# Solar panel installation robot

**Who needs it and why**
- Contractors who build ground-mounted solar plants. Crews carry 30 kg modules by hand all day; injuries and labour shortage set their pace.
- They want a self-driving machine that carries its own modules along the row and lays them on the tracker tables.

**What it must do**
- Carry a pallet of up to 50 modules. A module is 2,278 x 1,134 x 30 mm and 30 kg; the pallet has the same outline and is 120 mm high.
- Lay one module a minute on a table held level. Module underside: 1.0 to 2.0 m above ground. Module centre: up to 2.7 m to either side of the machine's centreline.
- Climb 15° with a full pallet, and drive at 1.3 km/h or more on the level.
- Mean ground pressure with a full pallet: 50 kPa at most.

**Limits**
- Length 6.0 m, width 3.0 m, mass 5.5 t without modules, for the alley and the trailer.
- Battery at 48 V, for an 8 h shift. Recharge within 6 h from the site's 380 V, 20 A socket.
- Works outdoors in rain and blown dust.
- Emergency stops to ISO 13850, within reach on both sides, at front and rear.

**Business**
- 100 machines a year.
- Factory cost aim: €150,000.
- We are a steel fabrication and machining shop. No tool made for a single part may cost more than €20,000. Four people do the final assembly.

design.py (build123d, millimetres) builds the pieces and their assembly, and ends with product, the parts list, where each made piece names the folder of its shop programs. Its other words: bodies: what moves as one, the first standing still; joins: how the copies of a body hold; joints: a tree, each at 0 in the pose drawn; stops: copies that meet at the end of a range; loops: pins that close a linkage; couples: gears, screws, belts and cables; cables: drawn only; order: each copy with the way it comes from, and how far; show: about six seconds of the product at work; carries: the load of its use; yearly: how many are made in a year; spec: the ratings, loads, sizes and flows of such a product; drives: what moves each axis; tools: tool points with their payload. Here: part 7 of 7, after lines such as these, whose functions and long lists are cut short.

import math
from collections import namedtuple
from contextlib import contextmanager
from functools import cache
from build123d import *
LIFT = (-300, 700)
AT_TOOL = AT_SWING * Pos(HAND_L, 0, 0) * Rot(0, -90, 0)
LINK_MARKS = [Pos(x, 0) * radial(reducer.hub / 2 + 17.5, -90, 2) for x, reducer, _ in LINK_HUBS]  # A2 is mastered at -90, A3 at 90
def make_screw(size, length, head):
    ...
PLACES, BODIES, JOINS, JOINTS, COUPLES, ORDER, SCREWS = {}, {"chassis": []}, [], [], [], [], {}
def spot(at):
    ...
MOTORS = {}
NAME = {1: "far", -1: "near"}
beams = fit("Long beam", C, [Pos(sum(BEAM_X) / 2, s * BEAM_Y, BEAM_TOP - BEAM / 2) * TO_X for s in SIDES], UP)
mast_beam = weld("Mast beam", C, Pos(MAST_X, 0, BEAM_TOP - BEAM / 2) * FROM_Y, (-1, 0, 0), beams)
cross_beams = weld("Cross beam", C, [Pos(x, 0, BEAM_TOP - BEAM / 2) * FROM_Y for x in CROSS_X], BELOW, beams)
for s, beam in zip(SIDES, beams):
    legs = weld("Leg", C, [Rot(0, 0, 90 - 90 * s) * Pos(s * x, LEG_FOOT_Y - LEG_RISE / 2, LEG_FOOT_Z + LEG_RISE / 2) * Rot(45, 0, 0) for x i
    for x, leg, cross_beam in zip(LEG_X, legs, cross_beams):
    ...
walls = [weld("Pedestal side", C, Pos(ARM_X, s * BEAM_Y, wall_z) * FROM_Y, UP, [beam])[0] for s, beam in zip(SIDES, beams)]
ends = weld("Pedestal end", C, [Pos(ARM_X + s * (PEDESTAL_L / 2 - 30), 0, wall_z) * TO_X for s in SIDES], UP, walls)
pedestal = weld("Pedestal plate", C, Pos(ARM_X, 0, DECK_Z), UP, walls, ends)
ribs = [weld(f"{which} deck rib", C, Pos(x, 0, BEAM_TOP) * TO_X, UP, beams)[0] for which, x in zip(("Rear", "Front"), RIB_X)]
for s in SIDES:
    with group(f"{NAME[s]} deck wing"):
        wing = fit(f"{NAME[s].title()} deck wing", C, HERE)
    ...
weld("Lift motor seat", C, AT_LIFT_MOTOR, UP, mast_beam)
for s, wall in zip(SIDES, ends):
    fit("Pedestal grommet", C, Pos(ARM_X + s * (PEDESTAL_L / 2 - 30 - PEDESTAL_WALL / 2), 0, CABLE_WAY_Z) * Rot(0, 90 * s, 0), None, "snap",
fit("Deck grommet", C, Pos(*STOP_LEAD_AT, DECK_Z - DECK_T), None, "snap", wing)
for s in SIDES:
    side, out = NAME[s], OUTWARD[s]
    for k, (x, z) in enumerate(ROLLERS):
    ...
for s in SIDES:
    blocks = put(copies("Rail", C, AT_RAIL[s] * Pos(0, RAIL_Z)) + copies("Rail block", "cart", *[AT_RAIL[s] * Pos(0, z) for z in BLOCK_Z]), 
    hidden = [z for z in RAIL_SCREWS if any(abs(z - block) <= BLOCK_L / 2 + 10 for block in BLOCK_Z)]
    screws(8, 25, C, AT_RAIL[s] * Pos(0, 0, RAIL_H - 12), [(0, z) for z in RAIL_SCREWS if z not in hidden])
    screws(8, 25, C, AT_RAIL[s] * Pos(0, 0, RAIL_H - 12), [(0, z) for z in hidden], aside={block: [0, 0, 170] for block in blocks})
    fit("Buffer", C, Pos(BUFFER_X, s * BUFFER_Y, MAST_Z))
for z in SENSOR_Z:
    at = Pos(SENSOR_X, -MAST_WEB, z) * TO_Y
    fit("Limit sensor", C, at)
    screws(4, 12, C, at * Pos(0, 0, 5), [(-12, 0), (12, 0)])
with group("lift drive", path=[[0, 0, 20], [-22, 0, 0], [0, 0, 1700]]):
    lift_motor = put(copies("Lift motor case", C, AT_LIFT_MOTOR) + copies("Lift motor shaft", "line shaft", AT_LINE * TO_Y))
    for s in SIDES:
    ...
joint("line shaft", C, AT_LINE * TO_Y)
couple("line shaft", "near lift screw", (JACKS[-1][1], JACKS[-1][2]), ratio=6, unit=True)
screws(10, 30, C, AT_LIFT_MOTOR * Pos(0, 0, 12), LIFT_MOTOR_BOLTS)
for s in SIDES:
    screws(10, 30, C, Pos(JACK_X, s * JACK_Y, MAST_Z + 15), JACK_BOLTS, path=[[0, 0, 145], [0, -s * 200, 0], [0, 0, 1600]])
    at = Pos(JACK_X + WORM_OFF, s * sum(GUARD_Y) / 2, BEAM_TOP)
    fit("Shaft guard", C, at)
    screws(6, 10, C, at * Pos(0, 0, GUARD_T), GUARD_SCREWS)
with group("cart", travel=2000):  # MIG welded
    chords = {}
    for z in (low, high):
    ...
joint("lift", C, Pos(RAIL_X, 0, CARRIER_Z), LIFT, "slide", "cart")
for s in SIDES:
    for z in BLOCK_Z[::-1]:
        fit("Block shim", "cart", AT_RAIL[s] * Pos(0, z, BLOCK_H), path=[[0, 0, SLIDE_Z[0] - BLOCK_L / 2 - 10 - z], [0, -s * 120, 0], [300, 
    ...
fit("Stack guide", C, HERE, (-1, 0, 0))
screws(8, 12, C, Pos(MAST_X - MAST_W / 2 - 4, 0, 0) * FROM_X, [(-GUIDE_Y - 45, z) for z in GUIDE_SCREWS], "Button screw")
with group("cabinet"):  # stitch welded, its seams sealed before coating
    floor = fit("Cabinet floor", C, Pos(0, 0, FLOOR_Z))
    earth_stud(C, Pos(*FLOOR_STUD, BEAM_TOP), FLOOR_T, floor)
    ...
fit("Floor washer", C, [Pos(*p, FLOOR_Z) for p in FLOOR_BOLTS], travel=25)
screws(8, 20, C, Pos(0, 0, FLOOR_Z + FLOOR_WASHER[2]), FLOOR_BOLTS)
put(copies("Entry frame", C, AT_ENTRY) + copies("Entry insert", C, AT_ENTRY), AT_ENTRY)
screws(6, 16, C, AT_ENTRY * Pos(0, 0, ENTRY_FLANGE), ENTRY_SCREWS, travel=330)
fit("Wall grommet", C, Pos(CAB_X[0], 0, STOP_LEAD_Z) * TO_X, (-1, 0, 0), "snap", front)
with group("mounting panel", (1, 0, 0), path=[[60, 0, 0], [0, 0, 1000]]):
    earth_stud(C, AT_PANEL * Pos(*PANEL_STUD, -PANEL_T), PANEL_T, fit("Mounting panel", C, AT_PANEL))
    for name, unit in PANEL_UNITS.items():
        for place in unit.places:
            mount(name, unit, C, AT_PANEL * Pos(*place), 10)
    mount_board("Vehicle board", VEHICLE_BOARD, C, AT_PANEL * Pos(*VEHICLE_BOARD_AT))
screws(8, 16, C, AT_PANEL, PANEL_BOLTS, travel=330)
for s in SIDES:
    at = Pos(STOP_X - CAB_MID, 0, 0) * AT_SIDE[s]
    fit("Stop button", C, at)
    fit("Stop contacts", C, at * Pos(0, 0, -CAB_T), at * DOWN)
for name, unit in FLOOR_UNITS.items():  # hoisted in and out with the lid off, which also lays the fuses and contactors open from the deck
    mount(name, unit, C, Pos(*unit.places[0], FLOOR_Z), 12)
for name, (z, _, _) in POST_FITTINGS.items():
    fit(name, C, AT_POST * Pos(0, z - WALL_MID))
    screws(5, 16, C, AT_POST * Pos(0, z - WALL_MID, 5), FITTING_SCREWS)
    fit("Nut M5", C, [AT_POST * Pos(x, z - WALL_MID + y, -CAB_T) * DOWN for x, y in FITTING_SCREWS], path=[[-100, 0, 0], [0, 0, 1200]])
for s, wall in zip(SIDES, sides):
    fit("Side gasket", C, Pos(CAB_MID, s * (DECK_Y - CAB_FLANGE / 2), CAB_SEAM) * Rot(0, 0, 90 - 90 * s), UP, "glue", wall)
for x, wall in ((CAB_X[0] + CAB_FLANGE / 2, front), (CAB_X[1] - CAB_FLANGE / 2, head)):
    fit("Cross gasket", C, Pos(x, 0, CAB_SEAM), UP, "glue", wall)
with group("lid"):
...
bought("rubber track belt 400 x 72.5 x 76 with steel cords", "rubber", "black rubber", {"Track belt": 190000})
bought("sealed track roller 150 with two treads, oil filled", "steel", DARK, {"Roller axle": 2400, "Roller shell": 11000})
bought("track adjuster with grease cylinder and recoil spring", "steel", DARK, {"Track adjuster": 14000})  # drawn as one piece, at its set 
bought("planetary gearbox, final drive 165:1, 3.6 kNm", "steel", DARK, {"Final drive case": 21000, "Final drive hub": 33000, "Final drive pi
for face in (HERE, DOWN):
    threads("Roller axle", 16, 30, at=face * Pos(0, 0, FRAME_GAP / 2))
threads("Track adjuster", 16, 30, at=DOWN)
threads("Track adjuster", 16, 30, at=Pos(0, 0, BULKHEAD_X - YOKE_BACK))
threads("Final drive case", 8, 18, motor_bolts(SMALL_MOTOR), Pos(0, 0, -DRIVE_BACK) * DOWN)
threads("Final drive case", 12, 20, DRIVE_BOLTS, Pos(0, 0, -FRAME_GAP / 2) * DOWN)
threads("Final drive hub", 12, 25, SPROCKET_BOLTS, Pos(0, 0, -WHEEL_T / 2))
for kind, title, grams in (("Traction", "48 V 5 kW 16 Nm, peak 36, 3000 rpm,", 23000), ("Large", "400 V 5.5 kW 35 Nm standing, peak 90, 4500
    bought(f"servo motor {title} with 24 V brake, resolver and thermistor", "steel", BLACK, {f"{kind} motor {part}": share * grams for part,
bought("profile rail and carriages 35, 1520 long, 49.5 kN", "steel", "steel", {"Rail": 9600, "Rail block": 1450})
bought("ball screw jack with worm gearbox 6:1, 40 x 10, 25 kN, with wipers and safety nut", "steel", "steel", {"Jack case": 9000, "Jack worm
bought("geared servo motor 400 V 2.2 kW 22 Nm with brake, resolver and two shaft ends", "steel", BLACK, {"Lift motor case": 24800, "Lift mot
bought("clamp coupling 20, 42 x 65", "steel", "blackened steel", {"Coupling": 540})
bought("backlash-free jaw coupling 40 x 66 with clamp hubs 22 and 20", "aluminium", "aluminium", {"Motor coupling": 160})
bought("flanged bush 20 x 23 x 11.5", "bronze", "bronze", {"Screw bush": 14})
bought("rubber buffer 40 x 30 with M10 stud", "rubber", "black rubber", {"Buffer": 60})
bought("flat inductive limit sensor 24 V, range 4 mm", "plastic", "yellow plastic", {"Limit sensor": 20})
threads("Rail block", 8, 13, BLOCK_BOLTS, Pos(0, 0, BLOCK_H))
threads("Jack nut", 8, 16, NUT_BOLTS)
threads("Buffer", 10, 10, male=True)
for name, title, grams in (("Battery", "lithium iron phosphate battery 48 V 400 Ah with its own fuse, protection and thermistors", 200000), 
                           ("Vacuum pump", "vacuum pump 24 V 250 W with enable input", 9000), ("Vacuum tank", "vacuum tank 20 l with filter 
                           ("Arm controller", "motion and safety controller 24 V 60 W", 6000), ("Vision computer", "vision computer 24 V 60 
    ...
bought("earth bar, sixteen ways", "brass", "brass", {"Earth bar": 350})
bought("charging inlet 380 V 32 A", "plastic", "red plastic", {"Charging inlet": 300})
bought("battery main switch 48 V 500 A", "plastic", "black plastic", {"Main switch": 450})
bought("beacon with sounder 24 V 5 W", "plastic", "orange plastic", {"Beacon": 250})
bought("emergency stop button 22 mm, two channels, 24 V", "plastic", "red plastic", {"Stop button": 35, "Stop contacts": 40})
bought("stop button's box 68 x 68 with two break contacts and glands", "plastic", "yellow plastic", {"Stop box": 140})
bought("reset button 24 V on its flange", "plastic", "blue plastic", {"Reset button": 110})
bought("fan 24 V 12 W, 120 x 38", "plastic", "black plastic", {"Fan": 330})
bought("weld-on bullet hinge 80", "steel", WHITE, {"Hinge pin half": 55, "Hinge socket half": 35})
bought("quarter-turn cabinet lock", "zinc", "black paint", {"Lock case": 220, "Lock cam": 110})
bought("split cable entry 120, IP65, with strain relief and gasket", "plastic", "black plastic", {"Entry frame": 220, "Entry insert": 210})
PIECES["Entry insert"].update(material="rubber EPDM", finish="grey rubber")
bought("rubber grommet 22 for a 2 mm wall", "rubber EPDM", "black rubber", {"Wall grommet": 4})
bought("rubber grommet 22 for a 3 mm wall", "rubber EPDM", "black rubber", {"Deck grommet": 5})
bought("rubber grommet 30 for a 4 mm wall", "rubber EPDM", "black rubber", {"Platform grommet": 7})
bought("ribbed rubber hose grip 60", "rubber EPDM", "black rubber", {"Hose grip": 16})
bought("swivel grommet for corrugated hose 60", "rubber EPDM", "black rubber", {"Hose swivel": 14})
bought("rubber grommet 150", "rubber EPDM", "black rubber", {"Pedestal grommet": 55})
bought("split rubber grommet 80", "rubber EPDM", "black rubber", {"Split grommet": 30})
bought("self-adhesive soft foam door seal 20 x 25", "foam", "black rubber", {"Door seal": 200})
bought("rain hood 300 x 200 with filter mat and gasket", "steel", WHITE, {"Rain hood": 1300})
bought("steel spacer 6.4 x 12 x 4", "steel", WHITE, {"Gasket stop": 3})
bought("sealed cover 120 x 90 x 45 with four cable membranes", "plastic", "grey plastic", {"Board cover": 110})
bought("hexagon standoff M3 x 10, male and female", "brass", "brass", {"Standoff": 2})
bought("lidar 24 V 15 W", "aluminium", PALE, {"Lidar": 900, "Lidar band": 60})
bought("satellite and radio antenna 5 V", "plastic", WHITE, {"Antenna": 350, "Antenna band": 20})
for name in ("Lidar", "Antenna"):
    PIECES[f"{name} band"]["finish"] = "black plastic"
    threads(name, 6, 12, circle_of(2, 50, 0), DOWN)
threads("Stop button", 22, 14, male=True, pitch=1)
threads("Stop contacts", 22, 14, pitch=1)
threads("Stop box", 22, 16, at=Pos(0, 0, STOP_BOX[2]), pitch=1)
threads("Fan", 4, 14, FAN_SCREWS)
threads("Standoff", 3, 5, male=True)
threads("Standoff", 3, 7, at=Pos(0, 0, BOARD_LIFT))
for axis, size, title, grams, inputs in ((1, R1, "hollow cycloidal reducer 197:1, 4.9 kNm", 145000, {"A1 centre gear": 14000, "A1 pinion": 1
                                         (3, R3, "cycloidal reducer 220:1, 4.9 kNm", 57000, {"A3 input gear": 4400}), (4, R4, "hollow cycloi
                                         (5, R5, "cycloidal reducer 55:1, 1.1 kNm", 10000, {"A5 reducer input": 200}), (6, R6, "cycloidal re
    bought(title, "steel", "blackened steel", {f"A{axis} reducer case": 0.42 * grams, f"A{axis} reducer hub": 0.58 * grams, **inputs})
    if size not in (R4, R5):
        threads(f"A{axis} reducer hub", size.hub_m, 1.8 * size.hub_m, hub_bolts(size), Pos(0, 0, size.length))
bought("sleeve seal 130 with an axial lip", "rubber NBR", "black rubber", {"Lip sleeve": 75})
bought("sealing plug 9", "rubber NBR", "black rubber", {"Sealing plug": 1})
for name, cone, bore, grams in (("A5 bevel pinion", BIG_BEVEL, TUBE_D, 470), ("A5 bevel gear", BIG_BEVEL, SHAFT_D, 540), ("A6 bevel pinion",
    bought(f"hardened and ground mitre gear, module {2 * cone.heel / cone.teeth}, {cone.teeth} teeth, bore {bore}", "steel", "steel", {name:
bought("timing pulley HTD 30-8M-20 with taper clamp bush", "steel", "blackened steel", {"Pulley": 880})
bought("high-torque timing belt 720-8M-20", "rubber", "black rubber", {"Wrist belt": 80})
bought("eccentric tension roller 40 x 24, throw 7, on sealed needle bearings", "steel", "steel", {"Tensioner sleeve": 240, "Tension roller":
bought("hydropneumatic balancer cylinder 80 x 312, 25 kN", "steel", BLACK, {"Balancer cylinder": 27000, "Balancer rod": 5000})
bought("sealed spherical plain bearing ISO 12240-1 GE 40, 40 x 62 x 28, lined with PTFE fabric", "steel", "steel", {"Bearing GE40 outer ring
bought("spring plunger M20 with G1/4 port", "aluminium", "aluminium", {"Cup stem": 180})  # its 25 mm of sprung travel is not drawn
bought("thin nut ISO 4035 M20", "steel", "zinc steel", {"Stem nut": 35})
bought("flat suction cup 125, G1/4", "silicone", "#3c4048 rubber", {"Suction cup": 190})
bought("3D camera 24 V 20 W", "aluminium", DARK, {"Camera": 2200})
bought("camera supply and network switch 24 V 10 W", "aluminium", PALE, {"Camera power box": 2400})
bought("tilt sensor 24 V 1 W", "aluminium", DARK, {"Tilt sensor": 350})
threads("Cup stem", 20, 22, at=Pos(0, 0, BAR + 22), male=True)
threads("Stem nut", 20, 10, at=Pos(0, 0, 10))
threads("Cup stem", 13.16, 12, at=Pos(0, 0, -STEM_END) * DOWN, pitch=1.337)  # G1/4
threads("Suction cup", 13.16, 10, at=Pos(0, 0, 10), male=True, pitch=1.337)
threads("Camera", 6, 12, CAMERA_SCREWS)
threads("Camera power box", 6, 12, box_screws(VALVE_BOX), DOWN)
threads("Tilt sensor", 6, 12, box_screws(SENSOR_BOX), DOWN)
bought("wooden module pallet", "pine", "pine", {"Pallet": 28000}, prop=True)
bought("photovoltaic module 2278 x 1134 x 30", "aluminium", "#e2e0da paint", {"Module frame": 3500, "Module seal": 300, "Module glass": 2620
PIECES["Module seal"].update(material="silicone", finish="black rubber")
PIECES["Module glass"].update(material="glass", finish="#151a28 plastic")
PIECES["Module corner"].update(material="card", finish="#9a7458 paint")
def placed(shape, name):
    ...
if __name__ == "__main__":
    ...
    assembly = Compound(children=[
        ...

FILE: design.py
        *placed(make_screw(6, 12, "Screw"), "Screw M6x12"),  # Screw M6x12
        *placed(make_screw(6, 12, "Button screw"), "Button screw M6x12"),  # Button screw M6x12
        *placed(make_screw(12, 70, "Screw"), "Screw M12x70"),  # Screw M12x70
        *placed(make_screw(12, 40, "Screw"), "Screw M12x40"),  # Screw M12x40
        *placed(make_screw(16, 55, "Screw"), "Screw M16x55"),  # Screw M16x55
        *placed(make_screw(24, 60, "Bolt"), "Bolt M24x60"),  # Bolt M24x60
        *placed(make_screw(12, 65, "Screw"), "Screw M12x65"),  # Screw M12x65
        *placed(make_screw(10, 40, "Screw"), "Screw M10x40"),  # Screw M10x40
        *placed(make_screw(10, 70, "Screw"), "Screw M10x70"),  # Screw M10x70
        *placed(make_screw(6, 25, "Screw"), "Screw M6x25"),  # Screw M6x25
        *placed(make_screw(8, 60, "Screw"), "Screw M8x60"),  # Screw M8x60
        *placed(make_screw(6, 20, "Screw"), "Screw M6x20"),  # Screw M6x20
        *placed(make_screw(10, 80, "Screw"), "Screw M10x80"),  # Screw M10x80
        *placed(make_screw(8, 200, "Screw"), "Screw M8x200"),  # Screw M8x200
        *placed(make_screw(12, 55, "Screw"), "Screw M12x55"),  # Screw M12x55
        *placed(make_screw(6, 10, "Button screw"), "Button screw M6x10"),  # Button screw M6x10
        *placed(make_screw(6, 16, "Button screw"), "Button screw M6x16"),  # Button screw M6x16
    ])


def drive(name, rotor, rated, peak, speed, **more):
    return {"joint": name, "by": MOTORS[rotor][0], "rated": rated, "peak": peak, "speed": speed, "brake": True, **more}


product = {
    "name": "Tracked robot for laying photovoltaic modules",
    "yearly": 100,
    "pieces": PIECES,
    "bodies": BODIES,
    "joins": JOINS,
    "joints": JOINTS,
    "couples": COUPLES,
    "loops": [{"between": ["balancer rod", "link"], "at": spot(crank), "axis": [0, 1, 0]}],
    "stops": [{"joint": "lift", "at": LIFT[0], "between": ["Slide plate-1", "Buffer-1"]}, {"joint": "lift", "at": LIFT[1], "between": ["Nut shelf-1", "Buffer-3"]}],
    "drives": [drive("A1", "A1 rotor", 4900, 12000, 120), drive("A2", "A2 rotor", 6900, 17000, 115), drive("A3", "A3 rotor", 4900, 12000, 112),
               drive("A4", "A4 rotor", 1100, 2700, 179), drive("A5", "A5 rotor", 1000, 2500, 172, **{"with": "A4"}), drive("A6", "A6 rotor", 780, 1900, 220, **{"with": "A5"}),
               *[drive(f"{side} track", f"{side} traction rotor", 2360, 3600, 109) for side in NAME.values()],
               {"joint": "lift", "by": lift_motor, "rated": 25000, "peak": 50000, "speed": 40, "brake": True}],
    "tools": [{"on": "Tool flange-1", "at": spot(AT_TOOL), "payload_kg": 100}],
    "carries": [{"on": ["Platform-1"], "newtons": 15000}],  # fifty modules

    # Charging inlet 380 V 20 A -> charger, 100 A on two leads of 35 mm2 for four to five hours -> battery 48 V 400 Ah -> main switch -> fuse 400 A
    # 48 V, 400 A, behind two contactors in series: the inverter, and through a 150 A fuse each, two traction controllers (a motor cable with brake cores and a resolver cable each)
    # A relay and 10 ohm across the second contactor charge their capacitors first; the safety controller reads both mirror contacts and the reset button before it lets them close
    # 400 V, 22 A from the inverter: seven servo drives on one DC link; an orange cable with brake cores to each of A1 to A6, a hybrid one to the lift motor
    # A1 to A6 resolvers and thermistors: green cables to the resolver box under the rear hatch, and one data cable from there to the arm controller
    # 24 V, 40 A from the converter (its 48 V side has a 32 A fuse), each load on its own way of the fuse block: the drives' logic and brakes 15 A, vacuum pump 10.5 A, gripper 3 A,
    # vehicle board 3 A, arm controller 2.5 A, vision computer and lidar 3 A, radio and antenna 0.5 A
    # Vehicle board: each of the two channels runs through all six stop buttons to one contactor's coil and to the safe torque off; it also feeds beacon, fans and limit sensors, and enables the pump
    # Dress pack: tank -> manifold -> eight cups; 24 V 3 A from the fuse block, and the arm controller's bus -> gripper board -> valves, tilt sensor, camera supply; camera -> its switch -> vision computer
    # Earth: inlet -> charger -> earth bar -> inverter, each of the seven drives (and by its cable, its motor), and a stud each on floor, mounting panel, roof and doors
    "cables": CABLES,
    "order": ORDER,
    "show": [{"move": {"lift": 315, "A2": 13.5, "A3": 5.5, "A5": -19}, "seconds": 1.2},
             {"move": {"A2": 0, "A3": 0, "A5": 0}, "seconds": 0.7},
             {"move": {"A1": 90, "A6": 90}, "seconds": 1.1},
             {"move": {"A2": 35, "A3": -19, "A4": 12, "A5": -16}, "seconds": 0.9},
             {"move": {"A2": 0, "A3": 0, "A4": 0, "A5": 0}, "seconds": 0.7},
             {"move": {"A1": 0, "A6": 0, "lift": -220, "far track": -280, "near track": -280}, "seconds": 1.6}],
    "spec": {"size": [5300, 2600, None], "grams": 4500000, "volts": 48, "run_hours": 8},
}
